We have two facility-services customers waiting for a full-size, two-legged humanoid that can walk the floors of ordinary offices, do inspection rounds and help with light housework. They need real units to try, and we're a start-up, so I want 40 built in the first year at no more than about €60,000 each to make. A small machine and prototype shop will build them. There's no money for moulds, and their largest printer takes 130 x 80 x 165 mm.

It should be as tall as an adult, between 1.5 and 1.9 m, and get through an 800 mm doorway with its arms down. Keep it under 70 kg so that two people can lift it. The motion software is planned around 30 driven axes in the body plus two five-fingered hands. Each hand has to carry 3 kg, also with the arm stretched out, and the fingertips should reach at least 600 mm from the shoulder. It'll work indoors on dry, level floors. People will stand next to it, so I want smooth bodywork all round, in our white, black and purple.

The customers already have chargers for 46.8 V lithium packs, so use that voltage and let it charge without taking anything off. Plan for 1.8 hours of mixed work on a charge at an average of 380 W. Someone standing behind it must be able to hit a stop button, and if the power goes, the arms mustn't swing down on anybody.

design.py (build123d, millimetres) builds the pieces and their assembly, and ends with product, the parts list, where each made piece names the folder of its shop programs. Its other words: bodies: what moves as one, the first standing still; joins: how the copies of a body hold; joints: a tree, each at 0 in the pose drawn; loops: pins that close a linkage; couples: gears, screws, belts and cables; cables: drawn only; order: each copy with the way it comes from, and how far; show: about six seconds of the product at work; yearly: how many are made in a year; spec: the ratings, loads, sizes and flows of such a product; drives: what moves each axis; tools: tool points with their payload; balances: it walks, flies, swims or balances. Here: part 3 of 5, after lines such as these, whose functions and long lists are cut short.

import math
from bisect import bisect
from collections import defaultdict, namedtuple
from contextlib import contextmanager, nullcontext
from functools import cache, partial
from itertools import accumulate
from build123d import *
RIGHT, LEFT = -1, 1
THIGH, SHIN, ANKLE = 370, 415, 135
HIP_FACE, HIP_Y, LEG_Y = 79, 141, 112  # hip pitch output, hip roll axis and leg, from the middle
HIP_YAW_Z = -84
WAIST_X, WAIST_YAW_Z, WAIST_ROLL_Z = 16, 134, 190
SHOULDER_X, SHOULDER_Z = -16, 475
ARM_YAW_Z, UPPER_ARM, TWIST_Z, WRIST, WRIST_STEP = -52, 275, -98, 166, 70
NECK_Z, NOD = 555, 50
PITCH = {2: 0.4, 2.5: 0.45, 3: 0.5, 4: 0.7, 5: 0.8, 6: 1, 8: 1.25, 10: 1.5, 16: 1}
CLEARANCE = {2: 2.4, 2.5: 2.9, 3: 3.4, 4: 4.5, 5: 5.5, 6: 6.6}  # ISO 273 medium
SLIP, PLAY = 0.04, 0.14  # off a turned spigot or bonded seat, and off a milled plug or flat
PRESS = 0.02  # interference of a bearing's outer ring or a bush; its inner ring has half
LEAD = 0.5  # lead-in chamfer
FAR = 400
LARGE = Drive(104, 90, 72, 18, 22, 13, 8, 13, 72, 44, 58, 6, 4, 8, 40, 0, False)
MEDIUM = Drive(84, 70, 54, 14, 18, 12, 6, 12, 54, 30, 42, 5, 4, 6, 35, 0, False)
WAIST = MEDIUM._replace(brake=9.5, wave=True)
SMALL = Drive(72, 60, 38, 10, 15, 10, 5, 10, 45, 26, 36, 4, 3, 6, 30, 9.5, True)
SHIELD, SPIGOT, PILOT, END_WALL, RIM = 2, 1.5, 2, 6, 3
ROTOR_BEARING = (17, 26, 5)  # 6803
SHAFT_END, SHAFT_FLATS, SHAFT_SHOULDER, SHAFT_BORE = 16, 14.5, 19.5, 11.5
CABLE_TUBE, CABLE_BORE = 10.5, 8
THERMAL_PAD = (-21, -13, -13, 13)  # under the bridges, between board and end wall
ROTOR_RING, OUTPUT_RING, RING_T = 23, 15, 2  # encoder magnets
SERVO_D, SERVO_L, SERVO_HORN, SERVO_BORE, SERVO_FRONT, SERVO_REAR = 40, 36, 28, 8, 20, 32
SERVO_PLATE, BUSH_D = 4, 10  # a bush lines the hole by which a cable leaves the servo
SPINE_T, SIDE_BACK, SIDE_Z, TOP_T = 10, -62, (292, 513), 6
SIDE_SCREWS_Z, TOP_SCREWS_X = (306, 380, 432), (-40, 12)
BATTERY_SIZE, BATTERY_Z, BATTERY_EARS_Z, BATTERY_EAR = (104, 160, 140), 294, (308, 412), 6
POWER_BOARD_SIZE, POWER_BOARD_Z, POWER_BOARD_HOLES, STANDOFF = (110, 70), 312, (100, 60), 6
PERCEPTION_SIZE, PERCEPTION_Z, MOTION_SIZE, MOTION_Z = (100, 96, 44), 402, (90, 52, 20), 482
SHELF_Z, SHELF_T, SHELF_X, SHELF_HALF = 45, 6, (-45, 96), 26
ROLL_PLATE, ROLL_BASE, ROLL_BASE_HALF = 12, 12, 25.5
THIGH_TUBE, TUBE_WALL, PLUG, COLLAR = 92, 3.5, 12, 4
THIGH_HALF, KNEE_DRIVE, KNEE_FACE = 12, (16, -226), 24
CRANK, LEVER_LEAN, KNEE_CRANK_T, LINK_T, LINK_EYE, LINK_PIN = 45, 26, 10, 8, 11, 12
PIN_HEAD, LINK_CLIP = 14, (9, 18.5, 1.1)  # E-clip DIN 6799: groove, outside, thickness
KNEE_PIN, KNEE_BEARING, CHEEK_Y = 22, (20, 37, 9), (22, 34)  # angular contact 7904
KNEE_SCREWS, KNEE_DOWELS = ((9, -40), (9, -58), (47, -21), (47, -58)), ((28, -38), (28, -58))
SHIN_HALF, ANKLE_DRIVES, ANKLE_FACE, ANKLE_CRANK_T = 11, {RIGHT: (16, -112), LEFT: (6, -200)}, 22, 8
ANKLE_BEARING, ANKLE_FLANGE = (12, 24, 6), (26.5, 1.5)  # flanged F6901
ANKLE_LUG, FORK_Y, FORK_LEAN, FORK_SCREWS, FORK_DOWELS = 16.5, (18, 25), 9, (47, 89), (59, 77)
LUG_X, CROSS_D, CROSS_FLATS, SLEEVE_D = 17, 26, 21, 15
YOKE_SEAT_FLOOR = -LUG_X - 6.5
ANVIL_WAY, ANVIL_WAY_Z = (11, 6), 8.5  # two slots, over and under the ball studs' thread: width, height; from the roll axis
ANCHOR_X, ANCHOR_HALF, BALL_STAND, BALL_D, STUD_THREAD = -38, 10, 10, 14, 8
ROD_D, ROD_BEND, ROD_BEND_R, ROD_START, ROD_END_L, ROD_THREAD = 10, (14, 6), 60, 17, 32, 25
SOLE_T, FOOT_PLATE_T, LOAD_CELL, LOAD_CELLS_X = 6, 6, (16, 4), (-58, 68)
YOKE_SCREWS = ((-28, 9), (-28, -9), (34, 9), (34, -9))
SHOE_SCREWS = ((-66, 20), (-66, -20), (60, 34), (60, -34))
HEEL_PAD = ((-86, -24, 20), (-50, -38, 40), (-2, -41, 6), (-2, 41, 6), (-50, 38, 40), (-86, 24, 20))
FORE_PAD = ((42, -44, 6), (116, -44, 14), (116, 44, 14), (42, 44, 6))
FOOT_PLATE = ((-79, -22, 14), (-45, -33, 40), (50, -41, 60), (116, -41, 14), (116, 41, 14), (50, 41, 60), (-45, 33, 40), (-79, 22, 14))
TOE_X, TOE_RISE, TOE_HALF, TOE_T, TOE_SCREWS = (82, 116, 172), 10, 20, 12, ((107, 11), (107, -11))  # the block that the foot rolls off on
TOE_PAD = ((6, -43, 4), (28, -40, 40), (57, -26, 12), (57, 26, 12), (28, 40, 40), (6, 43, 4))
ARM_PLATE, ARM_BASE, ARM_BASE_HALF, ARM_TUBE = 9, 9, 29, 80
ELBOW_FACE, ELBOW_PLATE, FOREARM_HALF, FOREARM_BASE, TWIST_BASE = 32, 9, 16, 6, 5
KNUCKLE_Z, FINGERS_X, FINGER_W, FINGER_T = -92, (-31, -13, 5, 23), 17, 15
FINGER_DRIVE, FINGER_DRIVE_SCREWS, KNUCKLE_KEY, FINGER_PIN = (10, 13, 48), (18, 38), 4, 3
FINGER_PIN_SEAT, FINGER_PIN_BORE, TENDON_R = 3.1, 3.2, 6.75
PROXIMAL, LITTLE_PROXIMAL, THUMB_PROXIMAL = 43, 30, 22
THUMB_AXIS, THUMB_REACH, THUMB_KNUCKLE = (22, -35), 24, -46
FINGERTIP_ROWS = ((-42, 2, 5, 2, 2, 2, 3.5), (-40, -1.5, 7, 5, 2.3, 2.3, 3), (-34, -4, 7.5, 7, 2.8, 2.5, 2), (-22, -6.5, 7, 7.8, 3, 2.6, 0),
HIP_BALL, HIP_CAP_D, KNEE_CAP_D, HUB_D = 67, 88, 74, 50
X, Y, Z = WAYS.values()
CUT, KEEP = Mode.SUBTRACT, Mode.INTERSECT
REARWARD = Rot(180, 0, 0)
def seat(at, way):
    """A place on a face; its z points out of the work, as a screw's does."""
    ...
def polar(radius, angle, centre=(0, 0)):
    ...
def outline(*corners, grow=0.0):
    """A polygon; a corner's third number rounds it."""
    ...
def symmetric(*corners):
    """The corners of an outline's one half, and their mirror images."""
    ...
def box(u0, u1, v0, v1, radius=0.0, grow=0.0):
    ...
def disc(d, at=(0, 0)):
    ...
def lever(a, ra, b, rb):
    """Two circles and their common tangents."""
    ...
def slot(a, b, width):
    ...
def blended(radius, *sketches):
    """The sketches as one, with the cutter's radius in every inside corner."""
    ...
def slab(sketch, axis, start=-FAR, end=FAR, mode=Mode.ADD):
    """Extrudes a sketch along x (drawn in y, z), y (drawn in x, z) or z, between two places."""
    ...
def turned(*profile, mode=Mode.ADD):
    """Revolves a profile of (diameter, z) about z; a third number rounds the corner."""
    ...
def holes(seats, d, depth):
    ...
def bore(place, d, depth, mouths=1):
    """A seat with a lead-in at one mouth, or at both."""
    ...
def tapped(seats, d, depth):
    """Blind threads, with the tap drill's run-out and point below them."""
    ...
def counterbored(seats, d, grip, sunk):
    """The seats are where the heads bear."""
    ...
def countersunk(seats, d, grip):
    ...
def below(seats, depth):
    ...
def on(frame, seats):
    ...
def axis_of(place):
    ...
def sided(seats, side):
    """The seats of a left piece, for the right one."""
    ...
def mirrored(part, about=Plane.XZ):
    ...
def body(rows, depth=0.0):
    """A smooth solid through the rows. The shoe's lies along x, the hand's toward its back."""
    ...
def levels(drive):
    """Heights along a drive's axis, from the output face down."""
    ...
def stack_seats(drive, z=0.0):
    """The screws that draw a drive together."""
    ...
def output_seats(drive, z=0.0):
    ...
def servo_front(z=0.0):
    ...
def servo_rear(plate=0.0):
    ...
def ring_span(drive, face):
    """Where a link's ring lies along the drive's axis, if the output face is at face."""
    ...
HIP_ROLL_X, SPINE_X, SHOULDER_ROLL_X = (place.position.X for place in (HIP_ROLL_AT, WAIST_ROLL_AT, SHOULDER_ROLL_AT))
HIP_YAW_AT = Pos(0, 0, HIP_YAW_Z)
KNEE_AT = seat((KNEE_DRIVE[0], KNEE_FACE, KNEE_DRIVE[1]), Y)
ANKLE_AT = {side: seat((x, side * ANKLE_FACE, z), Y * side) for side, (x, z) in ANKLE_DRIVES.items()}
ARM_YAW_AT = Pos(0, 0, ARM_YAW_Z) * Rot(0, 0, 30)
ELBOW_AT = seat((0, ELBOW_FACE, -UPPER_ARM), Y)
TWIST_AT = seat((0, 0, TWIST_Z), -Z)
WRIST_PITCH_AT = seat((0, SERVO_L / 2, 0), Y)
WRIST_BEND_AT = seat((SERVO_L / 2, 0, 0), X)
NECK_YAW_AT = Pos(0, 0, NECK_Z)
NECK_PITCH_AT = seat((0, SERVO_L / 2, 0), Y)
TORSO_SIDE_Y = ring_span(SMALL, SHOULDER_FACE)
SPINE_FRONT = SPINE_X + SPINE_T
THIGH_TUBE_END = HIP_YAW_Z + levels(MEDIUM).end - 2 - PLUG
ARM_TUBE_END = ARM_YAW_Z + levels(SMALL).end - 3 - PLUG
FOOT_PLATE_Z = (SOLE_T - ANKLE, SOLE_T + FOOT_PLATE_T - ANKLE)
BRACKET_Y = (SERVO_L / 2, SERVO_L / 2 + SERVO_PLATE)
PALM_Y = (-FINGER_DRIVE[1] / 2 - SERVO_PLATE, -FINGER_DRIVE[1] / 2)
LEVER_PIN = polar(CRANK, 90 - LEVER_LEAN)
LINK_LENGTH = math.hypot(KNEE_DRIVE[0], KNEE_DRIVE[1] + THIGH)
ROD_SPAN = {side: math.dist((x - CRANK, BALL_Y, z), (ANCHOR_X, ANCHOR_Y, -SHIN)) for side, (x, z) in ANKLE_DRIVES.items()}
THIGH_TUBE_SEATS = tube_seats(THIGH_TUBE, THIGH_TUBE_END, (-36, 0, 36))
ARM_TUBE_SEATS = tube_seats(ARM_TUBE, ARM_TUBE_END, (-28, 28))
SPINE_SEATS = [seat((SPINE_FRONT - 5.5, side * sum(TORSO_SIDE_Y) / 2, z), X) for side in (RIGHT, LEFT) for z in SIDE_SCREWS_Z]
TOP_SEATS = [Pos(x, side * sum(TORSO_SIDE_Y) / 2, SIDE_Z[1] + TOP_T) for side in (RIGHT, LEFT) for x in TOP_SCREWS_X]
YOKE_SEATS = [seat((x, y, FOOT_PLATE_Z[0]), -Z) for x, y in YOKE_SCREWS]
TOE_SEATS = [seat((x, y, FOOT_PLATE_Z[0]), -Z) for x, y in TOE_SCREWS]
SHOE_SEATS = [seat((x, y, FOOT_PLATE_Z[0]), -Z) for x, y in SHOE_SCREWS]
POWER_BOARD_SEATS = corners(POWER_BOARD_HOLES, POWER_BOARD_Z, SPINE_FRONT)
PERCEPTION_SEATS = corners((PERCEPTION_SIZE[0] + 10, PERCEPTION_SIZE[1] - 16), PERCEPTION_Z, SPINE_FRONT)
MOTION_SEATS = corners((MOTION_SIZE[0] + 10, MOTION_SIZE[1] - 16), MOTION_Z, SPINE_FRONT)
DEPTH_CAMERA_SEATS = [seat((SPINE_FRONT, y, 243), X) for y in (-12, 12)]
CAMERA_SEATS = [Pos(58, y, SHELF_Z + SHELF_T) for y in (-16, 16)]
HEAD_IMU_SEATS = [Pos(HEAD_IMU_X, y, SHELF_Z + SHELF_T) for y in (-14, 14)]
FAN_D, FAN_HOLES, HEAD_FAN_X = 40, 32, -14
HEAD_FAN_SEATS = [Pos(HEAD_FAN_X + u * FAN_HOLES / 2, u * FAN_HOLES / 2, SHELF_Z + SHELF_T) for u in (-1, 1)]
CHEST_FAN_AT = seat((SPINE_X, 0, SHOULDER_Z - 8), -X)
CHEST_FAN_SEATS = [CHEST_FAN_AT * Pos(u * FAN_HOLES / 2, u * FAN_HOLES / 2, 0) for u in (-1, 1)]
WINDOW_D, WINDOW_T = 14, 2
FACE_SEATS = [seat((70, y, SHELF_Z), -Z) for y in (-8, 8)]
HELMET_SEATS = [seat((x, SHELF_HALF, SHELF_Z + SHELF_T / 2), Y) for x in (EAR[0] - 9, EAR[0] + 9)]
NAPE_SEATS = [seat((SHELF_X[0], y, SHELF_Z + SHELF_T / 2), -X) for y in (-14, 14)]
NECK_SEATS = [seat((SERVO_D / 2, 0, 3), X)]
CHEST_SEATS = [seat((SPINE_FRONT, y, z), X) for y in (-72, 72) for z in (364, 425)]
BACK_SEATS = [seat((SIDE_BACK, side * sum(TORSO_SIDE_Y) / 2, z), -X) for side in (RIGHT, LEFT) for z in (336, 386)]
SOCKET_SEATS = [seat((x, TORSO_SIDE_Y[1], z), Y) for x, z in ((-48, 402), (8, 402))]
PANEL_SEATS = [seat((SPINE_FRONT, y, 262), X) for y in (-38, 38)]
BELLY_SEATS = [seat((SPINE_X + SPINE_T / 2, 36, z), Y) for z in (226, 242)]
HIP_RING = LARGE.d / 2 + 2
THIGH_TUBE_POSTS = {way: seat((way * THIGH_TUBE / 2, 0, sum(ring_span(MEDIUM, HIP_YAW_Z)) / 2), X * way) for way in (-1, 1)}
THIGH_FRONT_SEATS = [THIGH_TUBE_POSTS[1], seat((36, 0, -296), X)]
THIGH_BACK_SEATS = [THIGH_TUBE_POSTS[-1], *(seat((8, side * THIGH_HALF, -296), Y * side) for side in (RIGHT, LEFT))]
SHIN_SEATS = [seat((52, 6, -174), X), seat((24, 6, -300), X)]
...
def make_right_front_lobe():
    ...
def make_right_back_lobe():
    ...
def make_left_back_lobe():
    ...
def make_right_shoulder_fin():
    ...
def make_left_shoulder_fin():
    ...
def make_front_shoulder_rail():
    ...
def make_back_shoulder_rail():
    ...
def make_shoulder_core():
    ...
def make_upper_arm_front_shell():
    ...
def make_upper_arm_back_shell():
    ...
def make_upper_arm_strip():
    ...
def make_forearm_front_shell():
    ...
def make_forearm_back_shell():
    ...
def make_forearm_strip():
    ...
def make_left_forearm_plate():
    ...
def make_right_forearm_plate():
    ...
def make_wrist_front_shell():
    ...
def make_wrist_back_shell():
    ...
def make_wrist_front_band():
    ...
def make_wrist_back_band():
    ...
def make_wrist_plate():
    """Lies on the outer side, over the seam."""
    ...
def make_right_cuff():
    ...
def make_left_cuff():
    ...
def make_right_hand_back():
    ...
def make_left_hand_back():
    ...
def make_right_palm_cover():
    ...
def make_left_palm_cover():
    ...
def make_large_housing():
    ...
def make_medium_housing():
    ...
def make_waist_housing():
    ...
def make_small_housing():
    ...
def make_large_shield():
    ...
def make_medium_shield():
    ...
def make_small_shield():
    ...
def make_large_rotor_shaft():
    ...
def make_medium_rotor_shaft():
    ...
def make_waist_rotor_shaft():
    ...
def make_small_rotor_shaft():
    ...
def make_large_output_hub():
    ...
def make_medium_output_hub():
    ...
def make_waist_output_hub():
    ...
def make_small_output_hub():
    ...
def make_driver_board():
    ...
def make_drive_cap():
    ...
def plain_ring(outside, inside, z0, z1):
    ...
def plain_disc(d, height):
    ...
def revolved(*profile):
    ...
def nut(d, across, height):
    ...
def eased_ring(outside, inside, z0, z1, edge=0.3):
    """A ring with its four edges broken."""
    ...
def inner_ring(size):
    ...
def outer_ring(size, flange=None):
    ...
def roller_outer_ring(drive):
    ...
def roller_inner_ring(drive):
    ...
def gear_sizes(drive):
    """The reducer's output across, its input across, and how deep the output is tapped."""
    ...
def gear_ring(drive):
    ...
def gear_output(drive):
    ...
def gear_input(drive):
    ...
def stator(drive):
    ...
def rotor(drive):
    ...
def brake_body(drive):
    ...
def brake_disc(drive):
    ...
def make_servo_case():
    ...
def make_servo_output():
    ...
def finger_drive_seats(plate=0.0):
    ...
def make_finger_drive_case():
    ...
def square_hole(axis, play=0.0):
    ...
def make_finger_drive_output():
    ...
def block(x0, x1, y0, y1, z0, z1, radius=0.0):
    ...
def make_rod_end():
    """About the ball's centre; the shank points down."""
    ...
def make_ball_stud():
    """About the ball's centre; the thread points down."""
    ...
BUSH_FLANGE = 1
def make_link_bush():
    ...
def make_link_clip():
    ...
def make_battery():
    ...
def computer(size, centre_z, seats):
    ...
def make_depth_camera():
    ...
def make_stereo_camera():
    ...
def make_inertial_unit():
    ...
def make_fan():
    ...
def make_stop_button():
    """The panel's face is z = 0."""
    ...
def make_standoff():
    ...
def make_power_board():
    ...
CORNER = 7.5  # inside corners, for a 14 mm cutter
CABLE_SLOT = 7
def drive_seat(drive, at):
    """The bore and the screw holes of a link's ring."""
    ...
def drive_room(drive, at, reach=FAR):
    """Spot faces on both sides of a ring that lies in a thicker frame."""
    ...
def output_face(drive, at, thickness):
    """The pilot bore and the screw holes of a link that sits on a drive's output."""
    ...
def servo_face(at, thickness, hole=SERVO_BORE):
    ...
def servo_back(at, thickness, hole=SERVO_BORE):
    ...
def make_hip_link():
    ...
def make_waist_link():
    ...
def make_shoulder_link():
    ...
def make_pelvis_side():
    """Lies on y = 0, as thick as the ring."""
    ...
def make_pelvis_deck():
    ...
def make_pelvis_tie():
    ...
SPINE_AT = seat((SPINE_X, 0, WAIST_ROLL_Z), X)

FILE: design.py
def make_spine():
    half, top = TORSO_SIDE_Y[1] + 1, SIDE_Z[1] + TOP_T
    with BuildPart() as spine:
        slab(outline(*symmetric((29, WAIST_ROLL_Z - 29, 28), (29, 198, 10), (36, 210, 10), (36, 254, 12), (half, 298, 8), (half, 490, 10), (62, top, 10))), "x", SPINE_X, SPINE_FRONT)
        output_face(WAIST, SPINE_AT, SPINE_T)
        for low, high, wide in ((272, 346, 38), (360, 436, 42)):
            slab(box(-wide, wide, low, high, 12), "x", mode=CUT)
        for side in (RIGHT, LEFT):
            slab(box(side * 58, side * 78, 446, 486, 8), "x", mode=CUT)
        holes([CHEST_FAN_AT], FAN_D - 2, SPINE_T)
        counterbored(SPINE_SEATS, 5, SPINE_T - 5.5, 5.5)
        holes(CHEST_SEATS + PANEL_SEATS, CLEARANCE[3], SPINE_T)
        holes(POWER_BOARD_SEATS + PERCEPTION_SEATS + MOTION_SEATS + DEPTH_CAMERA_SEATS + CHEST_FAN_SEATS, 3, SPINE_T)
        tapped([Pos(SPINE_X + SPINE_T / 2, 0, 0) * Rot(0, 0, turn) * Pos(-SPINE_X - SPINE_T / 2, 0, 0) * place for turn in (0, 180) for place in BELLY_SEATS], 3, 6.5)
    return spine.part


def make_torso_side():
    """Lies on y = 0, as thick as the ring."""
    at, middle = seat((SHOULDER_X, SMALL.ring - levels(SMALL).ring_front, SHOULDER_Z), Y), SMALL.ring / 2
    with BuildPart() as plate:
        slab(outline((SPINE_X, SIDE_Z[0]), (SPINE_X, SIDE_Z[1]), (SIDE_BACK + 12, SIDE_Z[1], 6), (SIDE_BACK, SIDE_Z[1] - 16, 6), (SIDE_BACK, SIDE_Z[0], 6)), "y", 0, SMALL.ring)
        drive_seat(SMALL, at)
        slab(box(-46, 6, 304, 390, 12), "y", mode=CUT)
        slab(box(-38, -2, 400, 428, 8), "y", mode=CUT)
        holes([seat((place.position.X, SMALL.ring, place.position.Z), Y) for place in SOCKET_SEATS], 3, SMALL.ring)
        tapped([seat((SPINE_X, middle, z), X) for z in SIDE_SCREWS_Z], 5, 9)
        tapped([Pos(x, middle, SIDE_Z[1]) for x in TOP_SCREWS_X], 4, 7.5)
        tapped([seat((SIDE_BACK, middle, z), -X) for z in BATTERY_EARS_Z], 4, 8)
        tapped([seat((SIDE_BACK, middle, place.position.Z), -X) for place in BACK_SEATS[:2]], 3, 6.5)
    return plate.part


def make_top_plate():
    with BuildPart() as plate:
        slab(box(-52, SPINE_X, -TORSO_SIDE_Y[1], TORSO_SIDE_Y[1], 4), "z", SIDE_Z[1], SIDE_Z[1] + TOP_T)
        servo_back(NECK_YAW_AT, TOP_T)
        countersunk(TOP_SEATS, 4, TOP_T)
        for side in (RIGHT, LEFT):
            slab(box(-40, 12, side * 30, side * 58, 8), "z", mode=CUT)
            holes([Pos(SHOULDER_X, side * 72, SIDE_Z[1] + TOP_T)], 6, TOP_T)  # M6, for the gantry's eyes
    return plate.part


NECK_BASE, NECK_CABLE_AT = 6, seat((0, BRACKET_Y[1], 19), Y)


def make_neck_bracket():
    with BuildPart() as bracket:
        slab(outline((-20, -16, 10), (20, -16, 10), (20, 8), (15, 15, 7), (15, BRACKET_Y[1]), (-15, BRACKET_Y[1]), (-15, 15, 7), (-20, 8)), "z", 0, NECK_BASE)
        slab(outline((-15, 0), (15, 0), (15, NOD + 15, 14.9), (-15, NOD + 15, 14.9)), "y", *BRACKET_Y)
        servo_face(Pos(), NECK_BASE, BUSH_D)
        servo_face(Pos(0, 0, NOD) * NECK_PITCH_AT, SERVO_PLATE, BUSH_D)
        holes([NECK_CABLE_AT], BUSH_D, SERVO_PLATE)
        tapped([Rot(0, 0, turn) * NECK_SEATS[0] for turn in (0, 180)], 3, 6.5)
    return bracket.part


def make_head_carrier():
    with BuildPart() as carrier:
        slab(box(*SHELF_X, -SHELF_HALF, SHELF_HALF, 5), "z", SHELF_Z, SHELF_Z + SHELF_T)
        slab(blended(CORNER, box(-32, 32, SHELF_Z, SHELF_Z + SHELF_T), outline((-20, SHELF_Z), (-20, -20, 19.9), (20, -20, 19.9), (20, SHELF_Z))), "y", -BRACKET_Y[1], -BRACKET_Y[0])
        servo_back(NECK_PITCH_AT, SERVO_PLATE, BUSH_D)
        slab(disc(30, (HEAD_FAN_X, 0)), "z", SHELF_Z, FAR, CUT)
        holes(CAMERA_SEATS + HEAD_IMU_SEATS + HEAD_FAN_SEATS + FACE_SEATS, 3, SHELF_T)
        tapped(HELMET_SEATS + sided(HELMET_SEATS, RIGHT) + NAPE_SEATS, 3, 6)
    return carrier.part


ROLL_OFFSET = HIP_Y - LEG_Y
ROLL_FACE = seat((HIP_ROLL_X, 0, 0), X)


@cache
def make_left_roll_link():
    inner, outer, top = -ROLL_OFFSET - ROLL_BASE_HALF, -ROLL_OFFSET + ROLL_BASE_HALF, HIP_YAW_Z + ROLL_BASE
    with BuildPart() as link:
        slab(blended(CORNER + 1, disc(74), outline((inner, HIP_YAW_Z), (inner, top + 2), (-35, -50), (-35, 0), (30, 0), (30, -18), (outer, top + 6), (outer, HIP_YAW_Z))), "x", HIP_ROLL_X, HIP_ROLL_X + ROLL_PLATE)
        slab(outline((HIP_ROLL_X, inner), (HIP_ROLL_X, outer), (-29, outer, 20), (-29, inner, 20)), "z", HIP_YAW_Z, top)
        output_face(LARGE, ROLL_FACE, ROLL_PLATE)
        slab(blended(4, slot((0, 0), (0, -37), CABLE_SLOT), slot((0, -37), (-24, -61), CABLE_SLOT)), "x", HIP_ROLL_X + ROLL_PLATE - 4.5, FAR, CUT)
        slab(slot((-16, -53), (-24, -61), CABLE_SLOT + 2), "x", HIP_ROLL_X, FAR, CUT)
        bore(Pos(0, -ROLL_OFFSET, HIP_YAW_Z) * REARWARD, MEDIUM.pilot, ROLL_BASE)
        countersunk(on(Pos(0, -ROLL_OFFSET, 0), output_seats(MEDIUM, top)), MEDIUM.out, ROLL_BASE)
    return link.part


def make_right_roll_link():
    return mirrored(make_left_roll_link())


def limb_tube(drive, at, outside, end, seats):
    """Holds a yaw drive in its top and takes the frame's plug in its foot."""
    back, front = ring_span(drive, at.position.Z)
    inside = outside - 2 * TUBE_WALL
    turned((drive.bore + 2 * LEAD, front), (outside - 2, front), (outside, front - 1), (outside, end), (inside + 2 * LEAD, end), (inside, end + LEAD), (inside, back),
           (drive.bore, back), (drive.bore, front - LEAD))
    holes(on(at, stack_seats(drive, levels(drive).ring_front)), CLEARANCE[drive.screw], drive.ring)
    countersunk(seats, 4, TUBE_WALL + 1)


def make_thigh_tube():
    with BuildPart() as tube:
        limb_tube(MEDIUM, HIP_YAW_AT, THIGH_TUBE, THIGH_TUBE_END, THIGH_TUBE_SEATS)
        holes(list(THIGH_TUBE_POSTS.values()), 3, (THIGH_TUBE - MEDIUM.bore) / 2 + 1)
    return tube.part


def make_arm_tube():
    with BuildPart() as tube:
        limb_tube(SMALL, ARM_YAW_AT, ARM_TUBE, ARM_TUBE_END, ARM_TUBE_SEATS)
    return tube.part


def plug(outside, half, end, seats):
    for d, low, high in ((outside - 2 * TUBE_WALL - PLAY, end, end + PLUG), (outside, end - COLLAR, end)):
        with BuildSketch(mode=Mode.PRIVATE) as flatted:
            Circle(d / 2)
            Rectangle(FAR, 2 * half, mode=KEEP)
        slab(flatted.sketch, "z", low, high)
    tapped(below(seats, TUBE_WALL - 0.5), 4, 10.5)

def make_thigh_frame():
    top, front = THIGH_TUBE_END - COLLAR, THIGH_FRONT_SEATS[1].position.X
    with BuildPart() as frame:
        plug(THIGH_TUBE, 32, THIGH_TUBE_END, THIGH_TUBE_SEATS)
        neck = outline((-48, top), (48, top), (48, -226), (front, -250), (front, -312, 30), (16, -THIGH), (-4, -THIGH), (-4, -250), (-34, -226))
        slab(blended(CORNER + 1, disc(LARGE.d + 3.6, KNEE_DRIVE), disc(40, (0, -THIGH)), neck), "y", -THIGH_HALF, THIGH_HALF)
        drive_room(LARGE, KNEE_AT, 20)
        drive_seat(LARGE, KNEE_AT)
        for side in (RIGHT, LEFT):
            slab(lever((14, -316), 9, (9, -338), CORNER), "y", side * 3, side * THIGH_HALF, CUT)
        bore(seat((0, THIGH_HALF, -THIGH), Y), KNEE_PIN, 2 * THIGH_HALF)
        tapped(THIGH_FRONT_SEATS[1:] + THIGH_BACK_SEATS[1:], 3, 6.5)
    return frame.part


CRANK_ARM = 30  # between two screws
KNEE_CRANK_GRIP = 3.5


def pin_seat(place):
    """A reamed hole for a link pin, countersunk for its head."""
    with BuildPart(mode=Mode.PRIVATE) as hole:
        turned((0, 0), (PIN_HEAD, 0), (LINK_PIN, (LINK_PIN - PIN_HEAD) / 2), (LINK_PIN, -KNEE_CRANK_T), (0, -KNEE_CRANK_T))
    add(place * hole.part, mode=CUT)


CLIP_Z = BUSH_FLANGE + LINK_T + 0.2


def make_link_pin():
    """Pressed through crank or lever from behind; the link rides on it from z = 0."""
    seat_d, journal, (groove, _, clip), head = LINK_PIN + SLIP, LINK_PIN - SLIP, LINK_CLIP, -KNEE_CRANK_T
    top, tip = CLIP_Z + clip + 0.05, CLIP_Z + clip + 1.7
    return revolved((0, tip), (journal - 1, tip), (journal, tip - LEAD), (journal, top), (groove, top), (groove, CLIP_Z), (journal, CLIP_Z), (journal, 0), (seat_d, -LEAD),
                    (seat_d, head + (PIN_HEAD - seat_d) / 2), (PIN_HEAD - 0.4, head + 0.2), (PIN_HEAD - 0.4, head), (0, head))


def make_knee_crank():
    with BuildPart() as crank:
        slab(lever((0, 0), 38, polar(CRANK, CRANK_ARM), 12), "z", 0, KNEE_CRANK_T)
        bore(REARWARD, LARGE.pilot, KNEE_CRANK_T)
        counterbored(output_seats(LARGE, KNEE_CRANK_GRIP), LARGE.out, KNEE_CRANK_GRIP, KNEE_CRANK_T)
        pin_seat(Pos(*polar(CRANK, CRANK_ARM), 0) * REARWARD)
    return crank.part


def make_knee_link():
    with BuildPart() as link:
        slab(blended(12, disc(2 * LINK_EYE), disc(2 * LINK_EYE, (LINK_LENGTH, 0)), box(0, LINK_LENGTH, -8, 8)), "z", 0, LINK_T)
        holes([Pos(x, 0, LINK_T) for x in (0, LINK_LENGTH)], LINK_PIN + 2, LINK_T)
    return link.part


KNEE_SCREW_Y = CHEEK_Y[1] - 8
KNEE_BEARING_Y, KNEE_SEAT, ANKLE_SEAT = CHEEK_Y[0] + 1.5, KNEE_BEARING[1] - PRESS, ANKLE_BEARING[1] - PRESS


def knee_cheek(levered):
    """The left cheek of the knee's fork; it carries the lever."""
    inside, outside = CHEEK_Y
    with BuildPart() as cheek:
        top = ((-20, 0), (20, 66, 12)) if levered else ((-14, 0), (0, 22), (42, 22, 14))
        slab(blended(CORNER + 1, disc(54), outline(*top, (56, -8, 20), (56, -67, 6), (0, -67, 6), (0, -40), (-14, -22))), "y", inside, outside)
        slab(outline((0, -30, 3), (24, -26, CORNER + 1), (33, -11, 3), (56, -11, 6), (56, -67, 6), (0, -67, 6)), "y", SHIN_HALF, inside)
        slab(disc(KNEE_BEARING[1] - 4), "y", mode=CUT)
        bore(seat((0, outside, 0), Y), KNEE_SEAT, outside - KNEE_BEARING_Y)
        counterbored([seat((x, KNEE_SCREW_Y, z), Y) for x, z in KNEE_SCREWS], 6, KNEE_SCREW_Y - SHIN_HALF, 8)
        holes([seat((x, outside, z), Y) for x, z in KNEE_DOWELS], 6, outside - SHIN_HALF)
        if levered:
            pin_at = seat((LEVER_PIN[0], outside - KNEE_CRANK_T, LEVER_PIN[1]), -Y)
            pin_seat(pin_at)
            holes([pin_at * Pos(0, 0, 2)], PIN_HEAD + 6, 2)
    return cheek.part


def make_lever_cheek():
    return knee_cheek(True)


def make_plain_cheek():
    return mirrored(knee_cheek(False))


KNEE_PIN_END, KNEE_PIN_THREAD = KNEE_BEARING_Y + KNEE_BEARING[2] - 0.3, 12


def make_knee_pin():
    middle, journal = KNEE_PIN + SLIP, KNEE_BEARING[0]
    half = ((0, KNEE_PIN_END), (journal - 1, KNEE_PIN_END), (journal, KNEE_PIN_END - LEAD), (journal, THIGH_HALF), (middle - 1, THIGH_HALF), (middle, THIGH_HALF - 1))
    with BuildPart() as pin:
        turned(*half, *((d, -z) for d, z in reversed(half)))
        tapped([seat((0, 0, side * KNEE_PIN_END), Z * side) for side in (RIGHT, LEFT)], 5, KNEE_PIN_THREAD)
    return pin.part


KNEE_WASHER_T, KNEE_CAP_H = 1.5, 20


def make_knee_washer():
    return plain_ring(25, CLEARANCE[5], 0, KNEE_WASHER_T)


def make_knee_cap():
    """Its stem stands on the washer and preloads the knee's bearings."""
    with BuildPart() as cap:
        turned((0, 0), (14, 0), (14, 13), (KNEE_CAP_D, 13), (KNEE_CAP_D, 17.5, 3), (KNEE_CAP_D - 14, 17.5), (KNEE_CAP_D - 16, 18.5), (42, 18.5), (39, KNEE_CAP_H), (0, KNEE_CAP_H))
        countersunk([Pos(0, 0, KNEE_CAP_H)], 5, KNEE_CAP_H)
    return cap.part


HIP_CAP_H, HUB_RECESS = 9, 4.4


def make_hip_cap():
    with BuildPart() as cap:
        turned((0, HIP_RING - HIP_BALL_END), (81, HIP_RING - HIP_BALL_END), (81, 0), (HIP_CAP_D, 0), (HIP_CAP_D, 6, 4), (HIP_CAP_D - 16, 6), (HIP_CAP_D - 19, 7.5), (48, 7.5), (45, HIP_CAP_H), (0, HIP_CAP_H))
        countersunk([Pos(0, 0, HIP_CAP_H)], 3, HIP_CAP_H)
    return cap.part


def make_hub_cap():
    """On ears, elbows and ankles."""
    return revolved((0, HUB_RECESS), (HUB_D - 5, HUB_RECESS), (HUB_D - 5, 0), (HUB_D, 0), (HUB_D, 6, 2.5), (28, 6), (26, 7), (12, 7), (11, 7.5), (0, 7.5))


def fork_places(heights):
    return [polar(height, 90 - FORK_LEAN, (0, -SHIN)) for height in heights]


def make_shin_frame():
    with BuildPart() as frame:
        slab(outline((-2, -28, 3), (24, -23, CORNER + 1), (31, -8, 3), (62, -8, 8), (62, -138, 20), (52, -162, 20), (52, -224, 20), (24, -262, 30), (24, -377, 5), (-8, -377, 5), (-14, -262, 30),
                     (-40, -240, 8), (-40, -178, 20), (-32, -160, 20), (-32, -92, 30), (-2, -62, 20)), "y", -SHIN_HALF, SHIN_HALF)
        for at in ANKLE_AT.values():
            drive_room(MEDIUM, at, 20)
            drive_seat(MEDIUM, at)
        for side in (RIGHT, LEFT):
            slab(box(-6, 13, -316, -252, CORNER), "y", side * 3, side * SHIN_HALF, CUT)
        for places, d in ((KNEE_SCREWS + KNEE_DOWELS, 6), (fork_places(FORK_SCREWS + FORK_DOWELS), 5)):
            holes([seat((x, SHIN_HALF, z), Y) for x, z in places], d, 2 * SHIN_HALF)
        tapped([Pos(0, (side - 1) * place.position.Y, 0) * place for side in (RIGHT, LEFT) for place in SHIN_SEATS] + GUARD_SEATS + CALF_SEATS, 3, 6.5)
    return frame.part


def make_ankle_crank():
    with BuildPart() as crank:
        slab(lever((0, 0), 27, polar(CRANK, CRANK_ARM), 9), "z", 0, ANKLE_CRANK_T)
        output_face(MEDIUM, Pos(), ANKLE_CRANK_T)
        holes([Pos(*polar(CRANK, CRANK_ARM), ANKLE_CRANK_T)], 8, ANKLE_CRANK_T)
    return crank.part


FORK_SCREW_Y = FORK_Y[1] - 6.5


def make_ankle_cheek():
    top = FORK_SCREWS[1]
    with BuildPart() as cheek:
        slab(outline((-12, 36), (12, 36), (12, top + 9, 8), (-12, top + 9, 8)), "y", SHIN_HALF, FORK_Y[1])
        slab(blended(20, disc(2 * ANKLE_LUG), box(-12, 12, 0, 40)), "y", *FORK_Y)
        bore(seat((0, FORK_Y[0], 0), -Y), ANKLE_SEAT, FORK_Y[1] - FORK_Y[0])
        counterbored([seat((0, FORK_SCREW_Y, z), Y) for z in FORK_SCREWS], 5, FORK_SCREW_Y - SHIN_HALF, 6.5)
        holes([seat((0, FORK_Y[1], z), Y) for z in FORK_DOWELS], 5, FORK_Y[1] - SHIN_HALF)
    return cheek.part


def make_ankle_cross():
    """Its journals lie along z; the roll pin passes along x."""
    shoulder, journal = FORK_Y[0] - ANKLE_FLANGE[1], ANKLE_BEARING[0] + PRESS / 2
    end = shoulder + ANKLE_BEARING[2]
    half = ((0, end), (journal - 1, end), (journal, end - LEAD), (journal, shoulder), (SLEEVE_D, shoulder), (SLEEVE_D, 10), (CROSS_D - 2, 10), (CROSS_D, 9))
    with BuildPart() as cross:
        turned(*half, *((d, -z) for d, z in reversed(half)))
        slab(box(-FAR, FAR, -FAR, FAR), "x", -CROSS_FLATS / 2, CROSS_FLATS / 2, KEEP)
        slab(disc(ANKLE_BEARING[0]), "x", mode=CUT)
    return cross.part


def make_ankle_sleeve():
    return plain_ring(SLEEVE_D, ANKLE_BEARING[0] + 0.1, 0, LUG_X - ANKLE_FLANGE[1] - CROSS_FLATS / 2)


def make_foot_yoke():
    floor, tail, spread = FOOT_PLATE_Z[1], ANCHOR_X - 9, (ANVIL_WAY[0] - ANVIL_WAY[1]) / 2
    with BuildPart() as yoke:
        slab(outline((-36, floor), (-36, -44, 10), (-26, -24, 10), (-26, ANKLE_LUG), (-LUG_X, ANKLE_LUG), (-LUG_X, -34, CORNER), (LUG_X, -34, CORNER), (LUG_X, ANKLE_LUG), (25, ANKLE_LUG),
                     (25, -2, 10), (42, -38, 10), (42, floor)), "y", -ANKLE_LUG, ANKLE_LUG)
        slab(outline((-ANKLE_LUG, floor), (ANKLE_LUG, floor), (ANKLE_LUG, ANKLE_LUG, ANKLE_LUG - 0.1), (-ANKLE_LUG, ANKLE_LUG, ANKLE_LUG - 0.1)), "x", mode=KEEP)
        slab(outline((-25, 10), (tail, 10, 8), (tail, -10, 8), (-26, -10, CORNER), (-26, -19), (-25, -19)), "y", -ANCHOR_HALF, ANCHOR_HALF)
        slab(box(-24, 30, floor + 18, -76, 12), "y", mode=CUT)
        for side in (RIGHT, LEFT):
            slab(box(-24, 30, -70, -44, 12), "y", side * 3, side * ANKLE_LUG, CUT)
        slab(disc(ANKLE_SEAT), "x", YOKE_SEAT_FLOOR, FAR, CUT)
        for z in (-ANVIL_WAY_Z, ANVIL_WAY_Z):  # a forked anvil backs the rear bearing's inner ring through these while the roll pin is pressed in
            slab(slot((-spread, z), (spread, z), ANVIL_WAY[1]), "x", tail, YOKE_SEAT_FLOOR, CUT)
        slab(disc(8, (ANCHOR_X, 0)), "y", mode=CUT)
        tapped(below(YOKE_SEATS, FOOT_PLATE_T), 5, 11.5)
    return yoke.part


def make_foot_plate():
    """The load cells lie flush over the pads, and read a share of each pad's load."""
    with BuildPart() as plate:
        slab(outline(*FOOT_PLATE), "z", *FOOT_PLATE_Z)
        countersunk(YOKE_SEATS + TOE_SEATS, 5, FOOT_PLATE_T)
        countersunk(SHOE_SEATS, 3, FOOT_PLATE_T)
        for x in LOAD_CELLS_X:
            holes([seat((x, 0, FOOT_PLATE_Z[0]), -Z)], LOAD_CELL[0] + 0.2, LOAD_CELL[1])
            slab(disc(5, (x, 0)), "z", mode=CUT)  # its lead
    return plate.part


def make_toe_block():
    (back, bend, front), floor = TOE_X, FOOT_PLATE_Z[1]
    tip = floor + (front - bend) * math.tan(math.radians(TOE_RISE))
    with BuildPart() as toe:
        slab(outline((back, floor), (bend, floor), (front, tip), (front, floor + TOE_T + 3, 3), (bend, floor + TOE_T + 3), (back, floor + TOE_T / 2, 3)), "y", -TOE_HALF, TOE_HALF)
        tapped(below(TOE_SEATS, FOOT_PLATE_T), 5, 7.5)
    return toe.part


def sole_pad(edge, screws=()):
    """screws: the places and sizes of the holes that they are reached through."""
    with BuildPart() as pad:
        slab(outline(*edge), "z", 0, SOLE_T)
        for at, d in screws:
            slab(disc(d, at), "z", mode=CUT)
    return pad.part


def make_heel_pad():
    return sole_pad(HEEL_PAD, [(at, 12) for at in YOKE_SCREWS[:2]] + [(at, 8) for at in SHOE_SCREWS[:2]])


def make_forefoot_pad():
    return sole_pad(FORE_PAD, [(at, 8) for at in SHOE_SCREWS[2:]])


def make_toe_pad():
    return sole_pad(TOE_PAD)


def rod_legs():
    """The long rod is bowed round the lower drive: its two straights, from each ball to where they would meet."""
    top, bottom = map(math.radians, ROD_BEND)
    return [ROD_SPAN[RIGHT] * math.sin(angle) / math.sin(top + bottom) for angle in (bottom, top)]


def make_long_rod():
    """Hangs from the upper ball at the origin; the lower ball lies on -z."""
    apex, foot = Plane.XZ.from_local_coords(polar(rod_legs()[0], -90 - ROD_BEND[0])), -Z * ROD_SPAN[RIGHT]
    with BuildPart() as rod:
        with BuildLine() as path:
            FilletPolyline(apex.normalized() * ROD_START, apex, foot + (apex - foot).normalized() * ROD_START, radius=ROD_BEND_R)
        with BuildSketch(Plane(path.line @ 0, z_dir=path.line % 0)):
            Circle(ROD_D / 2)
        sweep(path=path.line)
    return rod.part


def make_short_rod():
    end = ROD_START - ROD_SPAN[LEFT]
    return revolved((0, -ROD_START), (ROD_D, -ROD_START), (ROD_D, end), (0, end))


ARM_FACE = seat((SHOULDER_ROLL_X, 0, 0), X)


def make_arm_link():
    half, top = CORE_SEAT.position.Y, ARM_YAW_Z + ARM_BASE
    with BuildPart() as link:
        slab(outline((-half, ARM_YAW_Z), (half, ARM_YAW_Z), (half, half, half - 0.1), (-half, half, half - 0.1)), "x", SHOULDER_ROLL_X, SHOULDER_ROLL_X + ARM_PLATE)
        slab(outline((SHOULDER_ROLL_X, -half), (SHOULDER_ROLL_X, half), (-ARM_BASE_HALF, half, 10), (-ARM_BASE_HALF, -half, 10)), "z", ARM_YAW_Z, top)
        output_face(SMALL, ARM_FACE, ARM_PLATE)
        output_face(SMALL, ARM_YAW_AT, ARM_BASE)
        slab(disc(9, (0, top + 5)), "x", SHOULDER_ROLL_X, FAR, CUT)  # cable
        tapped([Rot(0, 0, turn) * place for turn in (0, 180) for place in (*LOBE_SEATS, CORE_SEAT)], 3, 6)
    return link.part


def make_elbow_frame():
    top, (low, high) = ARM_TUBE_END - COLLAR, ring_span(SMALL, ELBOW_FACE)
    with BuildPart() as frame:
        slab(blended(CORNER, disc(SMALL.d + 2, (0, -UPPER_ARM)), box(-35, 35, top, top + 1), outline((-26, top), (26, top), (26, -170, 10), (18, -188), (18, -UPPER_ARM), (-26, -UPPER_ARM))), "y", -6, high)
        slab(box(-FAR, FAR, -FAR, SMALL.d / 2 + 2 - UPPER_ARM), "y", -FAR, low, CUT)
        plug(ARM_TUBE, 25, ARM_TUBE_END, ARM_TUBE_SEATS)
        drive_seat(SMALL, ELBOW_AT)
        slab(box(-15, 7, -226, -166, CORNER), "y", mode=CUT)
        tapped(UPPER_ARM_SEATS[1] + UPPER_ARM_SEATS[-1], 3, 6.5)
    return frame.part


ELBOW_OUT = seat((0, ELBOW_FACE, 0), Y)


def make_forearm_bracket():
    floor = TWIST_Z + SERVO_L
    with BuildPart() as bracket:
        slab(blended(20, disc(HUB_D), box(-FOREARM_HALF, FOREARM_HALF, floor, 0)), "y", ELBOW_FACE, FOREARM_Y[1])
        slab(box(-FOREARM_HALF, FOREARM_HALF, *FOREARM_Y), "z", floor, floor + FOREARM_BASE)
        output_face(SMALL, ELBOW_OUT, ELBOW_PLATE)
        slab(slot((0, 0), (0, -45), CABLE_SLOT), "y", mode=CUT)
        servo_back(TWIST_AT, FOREARM_BASE, BUSH_D)
        tapped(FOREARM_SEATS[1] + FOREARM_SEATS[-1], 3, 6.5)
    return bracket.part


TWIST_OUT = seat((0, 0, WRIST + TWIST_Z), -Z)


def make_twist_bracket():
    top, half = WRIST + TWIST_Z, WRIST_SEATS[0].position.X
    with BuildPart() as bracket:
        slab(blended(CORNER + 1, disc(SERVO_D), box(-half, half, 0, top)), "y", -BRACKET_Y[1], -BRACKET_Y[0])
        slab(box(-half, half, SERVO_D / 2 + 2, top), "y", -BRACKET_Y[0], -12)
        slab(outline((-half, -12), (half, -12), (half, half, half - 0.1), (-half, half, half - 0.1)), "z", top - TWIST_BASE, top)
        servo_face(TWIST_OUT, TWIST_BASE, BUSH_D)
        servo_back(WRIST_PITCH_AT, SERVO_PLATE)
        tapped([Pos(0, -17, 0) * Rot(0, 0, turn) * Pos(0, 17, 0) * place for turn in (0, 180) for place in WRIST_SEATS], 3, 6.5)
    return bracket.part


YOKE_WEB, YOKE_SLOT_FLOOR = (-38, -32.5), 13


def make_wrist_yoke():
    (inside, outside), (bottom, top), half = BRACKET_Y, YOKE_WEB, 15
    with BuildPart() as yoke:
        slab(outline((-half, bottom), (half, bottom), (half, half, half - 0.1), (-half, half, half - 0.1)), "y", inside, outside)
        slab(outline((-half, outside), (half, outside), (outside, half), (outside, -half), (-half, -half, half)), "z", bottom, top)
        slab(outline((-half, top), (half, top), (half, -WRIST_STEP - half, half - 0.1), (-half, -WRIST_STEP - half, half - 0.1)), "x", inside, outside)
        servo_face(WRIST_PITCH_AT, SERVO_PLATE)
        servo_face(Pos(0, 0, -WRIST_STEP) * WRIST_BEND_AT, SERVO_PLATE)
        slab(slot((0, 0), (0, top + 3), 6), "y", inside, outside, CUT)  # cable
        slab(slot((0, top + 3), (0, -WRIST_STEP), 6), "x", YOKE_SLOT_FLOOR, outside, CUT)
    return yoke.part


PALM_TOP = -21.5
FINGER_AT = [Pos(x, 0, KNUCKLE_Z) for x in FINGERS_X]
THUMB_SWING_AT = Pos(THUMB_AXIS[0], 0, THUMB_AXIS[1]) * Rot(0, -90, 0)
THUMB_AT = Pos(THUMB_REACH, 0, THUMB_KNUCKLE) * Rot(0, 0, 90)


@cache
def make_right_palm_frame():
    back = -BRACKET_Y[1]
    with BuildPart() as frame:
        slab(blended(CORNER + 1, disc(SERVO_D), box(PALM_Y[0], -PALM_Y[1], -29, 0)), "x", back, -BRACKET_Y[0])
        slab(box(back, 12, -29, PALM_TOP), "y", PALM_Y[0], -PALM_Y[1])
        slab(outline((back, PALM_TOP), (12, PALM_TOP), (12, -45, 4), (29, -45, 3), (29, -80, 3), (-37, -80, 3), (-37, -45, 3), (back, -38, 4)), "y", *PALM_Y)
        servo_back(WRIST_BEND_AT, SERVO_PLATE)
        holes([place for at in (*FINGER_AT, THUMB_SWING_AT) for place in on(at, finger_drive_seats(SERVO_PLATE))], CLEARANCE[2], SERVO_PLATE)
        holes(HAND_BACK_SEATS + PALM_SEATS, 2.5, SERVO_PLATE)
        tapped(CUFF_SEATS, 2.5, 6.5)
    return frame.part


def make_left_palm_frame():
    return mirrored(make_right_palm_frame())


# ================================================================ Fingers
def finger_segment(length):
    """Hangs from its knuckle; it bends toward +y."""
    with BuildPart() as segment:
        slab(lever((0, 0), FINGER_T / 2, (0, -length), FINGER_T / 2 - 0.5), "x", -FINGER_W / 2, FINGER_W / 2)
        slab(box(-FINGER_W / 2, FINGER_W / 2, -FINGER_T / 2 - 0.1, FINGER_T / 2 + 0.1, 3), "z", mode=KEEP)
        slab(box(-FAR, FAR, -8, FAR), "x", -FINGER_DRIVE[0] / 2 - 0.4, FINGER_DRIVE[0] / 2 + 0.4, CUT)
        slab(box(-FAR, FAR, -FAR, 8 - length), "x", -4.25, 4.25, CUT)
        slab(box(-1.5, 1.5, -5.4, 5.4), "z", mode=CUT)  # way of the two tendons
        square_hole("x", PLAY)
        slab(disc(FINGER_PIN_SEAT, (0, -length)), "x", mode=CUT)
    return segment.part


def make_finger_root():
    return finger_segment(PROXIMAL)


def make_little_finger_root():
    return finger_segment(LITTLE_PROXIMAL)


def make_thumb_root():
    return finger_segment(THUMB_PROXIMAL)


PAD_Y, PAD_Z, PAD_SIZE = 6, -27, (8, 16, 1.5)


def make_fingertip():
    with BuildPart() as tip:
        add(body(FINGERTIP_ROWS))
        slab(lever((0, 0), 6.4, (0, -6), 5.6), "x", -4, 4)
        slab(disc(FINGER_PIN_BORE), "x", mode=CUT)
        slab(box(-FAR, FAR, PAD_Z - 9, PAD_Z + 9), "y", PAD_Y, FAR, CUT)  # seat of the pad
    return tip.part


THUMB_WALL, THUMB_GRIP = 3, 1.5


def make_thumb_base():
    """About the swing axis; the thumb's own drive hangs in it."""
    wide, thick, long = FINGER_DRIVE
    cheek = wide / 2 + 0.4
    with BuildPart() as base:
        slab(box(THUMB_REACH - thick / 2 - THUMB_WALL, THUMB_REACH + thick / 2 + THUMB_WALL, -FINGER_W / 2, FINGER_W / 2, 4.5), "z", THUMB_KNUCKLE + 9, cheek + THUMB_WALL)
        slab(outline((0, -60), (THUMB_REACH + thick / 2 + THUMB_WALL, -60), (THUMB_REACH + thick / 2 + THUMB_WALL, cheek + THUMB_WALL, 11), (0, cheek + THUMB_WALL)), "y", mode=KEEP)
        for side in (RIGHT, LEFT):
            slab(lever((0, 0), 6, (THUMB_REACH - 10, 0), 7.5), "z", side * cheek, side * (cheek + THUMB_WALL))
        slab(box(THUMB_REACH - thick / 2 - 0.2, THUMB_REACH + thick / 2, -wide / 2 - 0.2, wide / 2 + 0.2), "z", -FAR, THUMB_KNUCKLE + long + 0.3, CUT)
        square_hole("z", PLAY)
        slab(disc(3), "x", 0, THUMB_REACH, CUT)  # its lead
        counterbored(on(THUMB_AT, finger_drive_seats(THUMB_GRIP)), 2, THUMB_GRIP, 5)
    return base.part


# ================================================================ The pieces
MAKERS, PIECES = {}, {}
BLACK, WHITE, PURPLE, SMOKE = "#0b0b0d paint", "#f4f4f2 paint", "#4b2386 paint", "#2e2e31 paint"
ANODISED, STEEL = "#141416 anodised", "blackened steel"
AL_7075, AL_6061, C45 = "aluminium 7075-T6", "aluminium 6061-T6", "steel C45"


def made(material, finish, *makers, **words):
    for make in makers:
        folder = make.__name__.removeprefix("make_")
        name = folder.replace("_", " ").capitalize()
        MAKERS[name], PIECES[name] = make, {"folder": folder, "material": material, "finish": finish, **words}


def bought(name, what, make, *sizes, **words):
    MAKERS[name], PIECES[name] = partial(make, *sizes), {"bought": what, **words}
    return name


def listed(vector):
    return [round(value, 5) + 0.0 for value in vector]


def threads(seats, d, depth, male=False):
    return [{"male": male, "d": d, "pitch": PITCH[d], "from": listed(place.position), "to": listed(place.position - axis_of(place) * depth)} for place in seats]


made("resin", BLACK, make_jaw_shell, make_visor, make_brow_shell, make_left_helmet_half, make_right_helmet_half)
made("resin", SMOKE, make_upper_belly_panel, make_lower_belly_panel)
made("resin", WHITE, make_breastplate, make_left_lower_chest_shell, make_right_lower_chest_shell, make_left_upper_chest_shell, make_right_upper_chest_shell, make_left_collar, make_right_collar, inside=BLACK)
made("resin", BLACK, make_nape_cover, make_neck_cover, make_left_upper_socket, make_right_upper_socket, make_left_lower_socket, make_right_lower_socket, make_left_rear_belly_cover,
     make_right_rear_belly_cover, make_left_middle_belly_cover, make_right_middle_belly_cover, make_left_front_belly_cover, make_right_front_belly_cover, make_left_waist_cover,
     make_right_waist_cover, make_left_pelvis_front_shell, make_right_pelvis_front_shell, make_pelvis_apron, make_left_pelvis_back_shell, make_right_pelvis_back_shell,
     make_left_seat_shell, make_right_seat_shell, make_pelvis_floor)
made("resin", BLACK, make_left_hip_ball, make_right_hip_ball, make_left_thigh_front_shell, make_right_thigh_front_shell, make_lower_thigh_front_shell, make_upper_thigh_back_shell, make_lower_thigh_back_shell,
     make_knee_plate, make_upper_calf_cover, make_lower_calf_cover, make_left_shin_insert, make_right_shin_insert, make_shoe_heel, make_shoe_toe, make_tongue)
made("resin", BLACK, make_shoulder_core, make_upper_arm_front_shell, make_upper_arm_back_shell, make_forearm_back_shell, make_wrist_front_shell, make_wrist_back_shell,
     make_left_hand_back, make_right_hand_back, make_left_palm_cover, make_right_palm_cover)
made("resin", WHITE, make_upper_back_shell, make_lower_back_shell, make_left_upper_flank, make_right_upper_flank, make_left_lower_flank, make_right_lower_flank)
made("resin", WHITE, make_left_front_lobe, make_right_front_lobe, make_left_back_lobe, make_right_back_lobe, make_knee_guard, make_left_upper_shin_shell, make_right_upper_shin_shell,
     make_left_middle_shin_shell, make_right_middle_shin_shell, make_left_lower_shin_shell, make_right_lower_shin_shell, make_instep)
made("resin", PURPLE, make_shin_badge, make_left_shoulder_fin, make_right_shoulder_fin, make_wrist_plate, make_front_shoulder_rail, make_back_shoulder_rail, make_upper_arm_strip,
     make_forearm_front_shell, make_forearm_strip, make_left_forearm_plate, make_right_forearm_plate, make_wrist_front_band, make_wrist_back_band, make_right_cuff, make_left_cuff)
made("resin", "black plastic", make_drive_cap)
made("PETG", "black plastic", make_finger_root, make_little_finger_root, make_thumb_root, make_fingertip, make_thumb_base)
made(AL_7075, ANODISED, make_hip_link, make_waist_link, make_shoulder_link, make_pelvis_side, make_pelvis_deck, make_pelvis_tie, make_left_roll_link, make_right_roll_link, make_thigh_tube,
     make_thigh_frame, make_knee_crank, make_knee_link, make_lever_cheek, make_plain_cheek, make_shin_frame, make_ankle_crank, make_ankle_cheek, make_foot_yoke, make_foot_plate, make_toe_block, make_arm_link,
     make_large_housing, make_medium_housing, make_waist_housing, make_small_housing, make_large_shield, make_medium_shield, make_small_shield,
     make_large_rotor_shaft, make_medium_rotor_shaft, make_waist_rotor_shaft, make_small_rotor_shaft, make_large_output_hub, make_medium_output_hub, make_waist_output_hub, make_small_output_hub)

made(AL_6061, ANODISED, make_spine, make_torso_side, make_top_plate, make_neck_bracket, make_head_carrier, make_arm_tube, make_elbow_frame, make_forearm_bracket, make_twist_bracket,
     make_wrist_yoke, make_right_palm_frame, make_left_palm_frame, make_knee_cap, make_hip_cap, make_hub_cap)
made(C45, STEEL, make_knee_pin, make_knee_washer, make_ankle_cross, make_ankle_sleeve, make_short_rod)
made("alloy steel 42CrMo4", STEEL, make_link_pin, make_long_rod)
made("rubber", "black rubber", make_heel_pad, make_forefoot_pad, make_toe_pad)
made("FR4", "green plastic", make_driver_board, make_power_board)

# The bought parts of the joint drives. grams: bearing (outer, inner), reducer (ring, output, input), motor (stator, rotor), brake (body, disc).
Gearing = namedtuple("Gearing", "name size drive ratio reducer motor brake rated peak speed grams")
HIP = Gearing("Large", "Large", LARGE, 25, "two-stage planetary reducer 25:1, 250 N m peak", "90 x 18, 48 V, 3.3 N m rated, 11 N m peak", 0, 75, 220, 540, (300, 230, 290, 320, 20, 320, 110))
KNEE = HIP._replace(peak=250)
HIP_YAW = Gearing("Hip yaw", "Medium", MEDIUM, 25, "two-stage planetary reducer 25:1, 100 N m peak", "70 x 14, 48 V, 1.5 N m rated, 4.5 N m peak", 0, 33, 100, 540, (195, 135, 175, 170, 20, 175, 62))
ANKLE_GEARING = HIP_YAW._replace(name="Ankle", ratio=16, reducer="two-stage planetary reducer 16:1, 70 N m peak", rated=21, peak=64)
WAIST_GEARING = Gearing("Waist", "Waist", WAIST, -100, "strain wave gear size 20, 100:1", HIP_YAW.motor, 1, 52, 107, 240, (195, 135, 150, 95, 65, 175, 62, 120, 20))
ARM = Gearing("Small", "Small", SMALL, -80, "strain wave gear size 17, 80:1", "60 x 10, 48 V, 0.55 N m rated, 1.7 N m peak", 0.6, 29, 56, 540, (130, 75, 100, 55, 42, 135, 30, 85, 15))


def like(gearing):
    """The waist's drives share bearing, shield and motor with the medium ones."""
    return "Medium" if gearing.drive is WAIST else gearing.size


for gearing in (HIP, HIP_YAW, ANKLE_GEARING, WAIST_GEARING, ARM):
    size, grams, metal = gearing.drive, gearing.grams, {"material": "steel", "finish": "steel"}
    bearing, motor = f"sealed crossed roller bearing {size.pilot} x {size.d} x {size.bearing}, with mounting holes", f"frameless motor {gearing.motor}, with thermistor"
    bought(f"{like(gearing)} bearing outer ring", bearing, roller_outer_ring, size, grams=grams[0], material="steel", finish=STEEL)
    bought(f"{like(gearing)} bearing inner ring", bearing, roller_inner_ring, size, grams=grams[1], material="steel", finish=STEEL)
    bought(f"{gearing.name} reducer ring", gearing.reducer, gear_ring, size, grams=grams[2], material="steel", finish=STEEL)
    bought(f"{gearing.name} reducer output", gearing.reducer, gear_output, size, grams=grams[3], **metal, threads=threads(output_seats(size, -size.bearing), size.out, gear_sizes(size)[2]))
    bought(f"{gearing.name} reducer input", gearing.reducer, gear_input, size, grams=grams[4], **metal)
    bought(f"{like(gearing)} stator", motor, stator, size, grams=grams[5], material="steel", finish="copper")
    bought(f"{like(gearing)} rotor", motor, rotor, size, grams=grams[6], **metal)
    if gearing.brake:
        brake = f"spring-applied brake 48 V 6 W, {gearing.brake} N m"
        bought(f"{gearing.size} brake body", brake, brake_body, size, grams=grams[7], **metal)
        bought(f"{gearing.size} brake disc", brake, brake_disc, size, grams=grams[8], **metal)

bought("Rotor bearing inner ring", "BEARING 6803", inner_ring, ROTOR_BEARING)
bought("Rotor bearing outer ring", "BEARING 6803", outer_ring, ROTOR_BEARING)
bought("Rotor encoder ring", "encoder magnet ring 23 x 16 x 2", eased_ring, ROTOR_RING, SHAFT_END + SLIP, 0, RING_T, material="ferrite", finish="dark grey plastic", grams=2)
bought("Output encoder ring", "encoder magnet ring 15 x 10.5 x 2", plain_ring, OUTPUT_RING, CABLE_TUBE + SLIP, 0, RING_T, material="ferrite", finish="dark grey plastic", grams=1)
for part, make, grams in (("inner", inner_ring, 14), ("outer", outer_ring, 22)):
    bought(f"Knee bearing {part} ring", "angular contact ball bearing 7904, 20 x 37 x 9", make, KNEE_BEARING, material="steel", finish="steel", grams=grams)
ANKLE_BEARING_NAME = "flanged ball bearing F6901, 12 x 24 x 6"
bought("Ankle bearing inner ring", ANKLE_BEARING_NAME, inner_ring, ANKLE_BEARING, material="steel", finish="steel", grams=4)
bought("Ankle bearing outer ring", ANKLE_BEARING_NAME, outer_ring, ANKLE_BEARING, ANKLE_FLANGE, material="steel", finish="steel", grams=8)
bought("Link bush", "flanged plain bearing bush 12 x 14 x 9", make_link_bush, material="bronze", finish="bronze", grams=3)
bought("Link clip", "DIN6799 9", make_link_clip, finish=STEEL)
ROD_END = "rod end M10 with ball stud M8"
bought("Rod end", ROD_END, make_rod_end, material="steel", finish=STEEL, grams=28, threads=threads([seat((0, 0, -ROD_END_L), -Z)], ROD_D, ROD_END_L - ROD_START + 2))
bought("Ball stud", ROD_END, make_ball_stud, material="steel", finish=STEEL, grams=17, threads=threads([Pos(0, 0, -BALL_STAND)], 8, STUD_THREAD, male=True))
bought("Rod nut", "ISO4035 M10", nut, ROD_D, 16, 5, finish=STEEL)
SERVO = "hollow-shaft servo actuator 40 x 36, 48 V, 50:1, 5 N m rated, 11 N m peak, with encoder and driver"
bought("Servo case", SERVO, make_servo_case, material="aluminium", finish=ANODISED, grams=150, threads=threads(servo_rear(), 3, 7))
bought("Servo output", SERVO, make_servo_output, material="steel", finish=STEEL, grams=35, threads=threads(servo_front(), 3, 7))
FINGER_SERVO = "micro worm gear servo actuator 12 V, 0.8 N m rated, 1.5 N m peak, with encoder and driver"
bought("Finger drive case", FINGER_SERVO, make_finger_drive_case, material="aluminium", finish=ANODISED, grams=21, threads=threads(finger_drive_seats(), 2, 5))
bought("Finger drive output", FINGER_SERVO, make_finger_drive_output, material="steel", finish=STEEL, grams=3)
bought("Knuckle key", "parallel key DIN 6885 B 4 x 4 x 16", block, -8, 8, *(way * KNUCKLE_KEY / 2 for way in (-1, 1, -1, 1)), material="steel", finish=STEEL, grams=2)
bought("Finger pad", "self-adhesive silicone pad 8 x 16 x 1.5", block, -PAD_SIZE[0] / 2, PAD_SIZE[0] / 2, -PAD_SIZE[1] / 2, PAD_SIZE[1] / 2, 0, PAD_SIZE[2], 2, material="silicone", finish="black rubber", grams=0.2)
bought("Load cell", "button load cell 16 x 4, 1 kN, 12 V, with CAN amplifier", plain_disc, *LOAD_CELL, material="stainless steel", finish="steel", grams=6)
bought("Battery", "lithium-ion battery pack 46.8 V 17 Ah, 800 Wh, with BMS protection, thermistor, fuse, contactor, on button and charging socket", make_battery, material="ABS", finish="dark grey plastic", grams=4200)
bought("Hand converter", "potted DC-DC converter 48 V to 12 V 2 A, with enable input and current limit", block, *(way * size / 2 for size in CONVERTER_SIZE[:2] for way in (-1, 1)), 0, CONVERTER_SIZE[2], 1,
       material="aluminium", finish=ANODISED, grams=6)
bought("Thermal pad", "self-adhesive thermal gap pad 8 x 26 x 3.5, 6 W/mK", block, *THERMAL_PAD, 0, RIM, material="silicone", finish="grey rubber", grams=2)  # drawn squeezed to 3
bought("Perception computer", "embedded AI computer 12 V 40 W with heat sink", computer, PERCEPTION_SIZE, PERCEPTION_Z, PERCEPTION_SEATS, material="aluminium", finish=ANODISED, grams=620)
bought("Motion computer", "real-time motion computer 12 V 10 W with CAN FD, safety inputs and radio stop", computer, MOTION_SIZE, MOTION_Z, MOTION_SEATS, material="aluminium", finish=ANODISED, grams=160)
bought("Depth camera", "depth camera module 5 V 2 W", make_depth_camera, material="aluminium", finish=ANODISED, grams=75)
bought("Stereo camera", "stereo camera module with microphone 5 V 2 W", make_stereo_camera, material="aluminium", finish=ANODISED, grams=60)
bought("Window", "tinted acrylic window 14 x 2", plain_disc, WINDOW_D, WINDOW_T, material="acrylic", finish="#0b0b0d plastic", grams=0.4)
bought("Inertial unit", "inertial measurement unit 12 V 0.5 W, CAN", make_inertial_unit, material="aluminium", finish=ANODISED, grams=12)
bought("Fan", "fan 40 x 10, 12 V 1 W", make_fan, material="PBT", finish="black plastic", grams=14)
bought("Stop button", "emergency stop button 16 mm, two NC contacts, 24 V 1 A", make_stop_button, material="PA6", finish="#c0281e plastic", grams=20, threads=threads([Pos()], 16, 13, male=True))
bought("Stop button nut", "ISO4035 M16x1", nut, 16, 24, 8)
bought("Standoff", "hexagon standoff M3 x 6, male and female", make_standoff, material="brass", finish="brass", grams=1.5,
       threads=threads([Pos()], 3, 6, male=True) + threads([Pos(0, 0, STANDOFF)], 3, STANDOFF - 1))
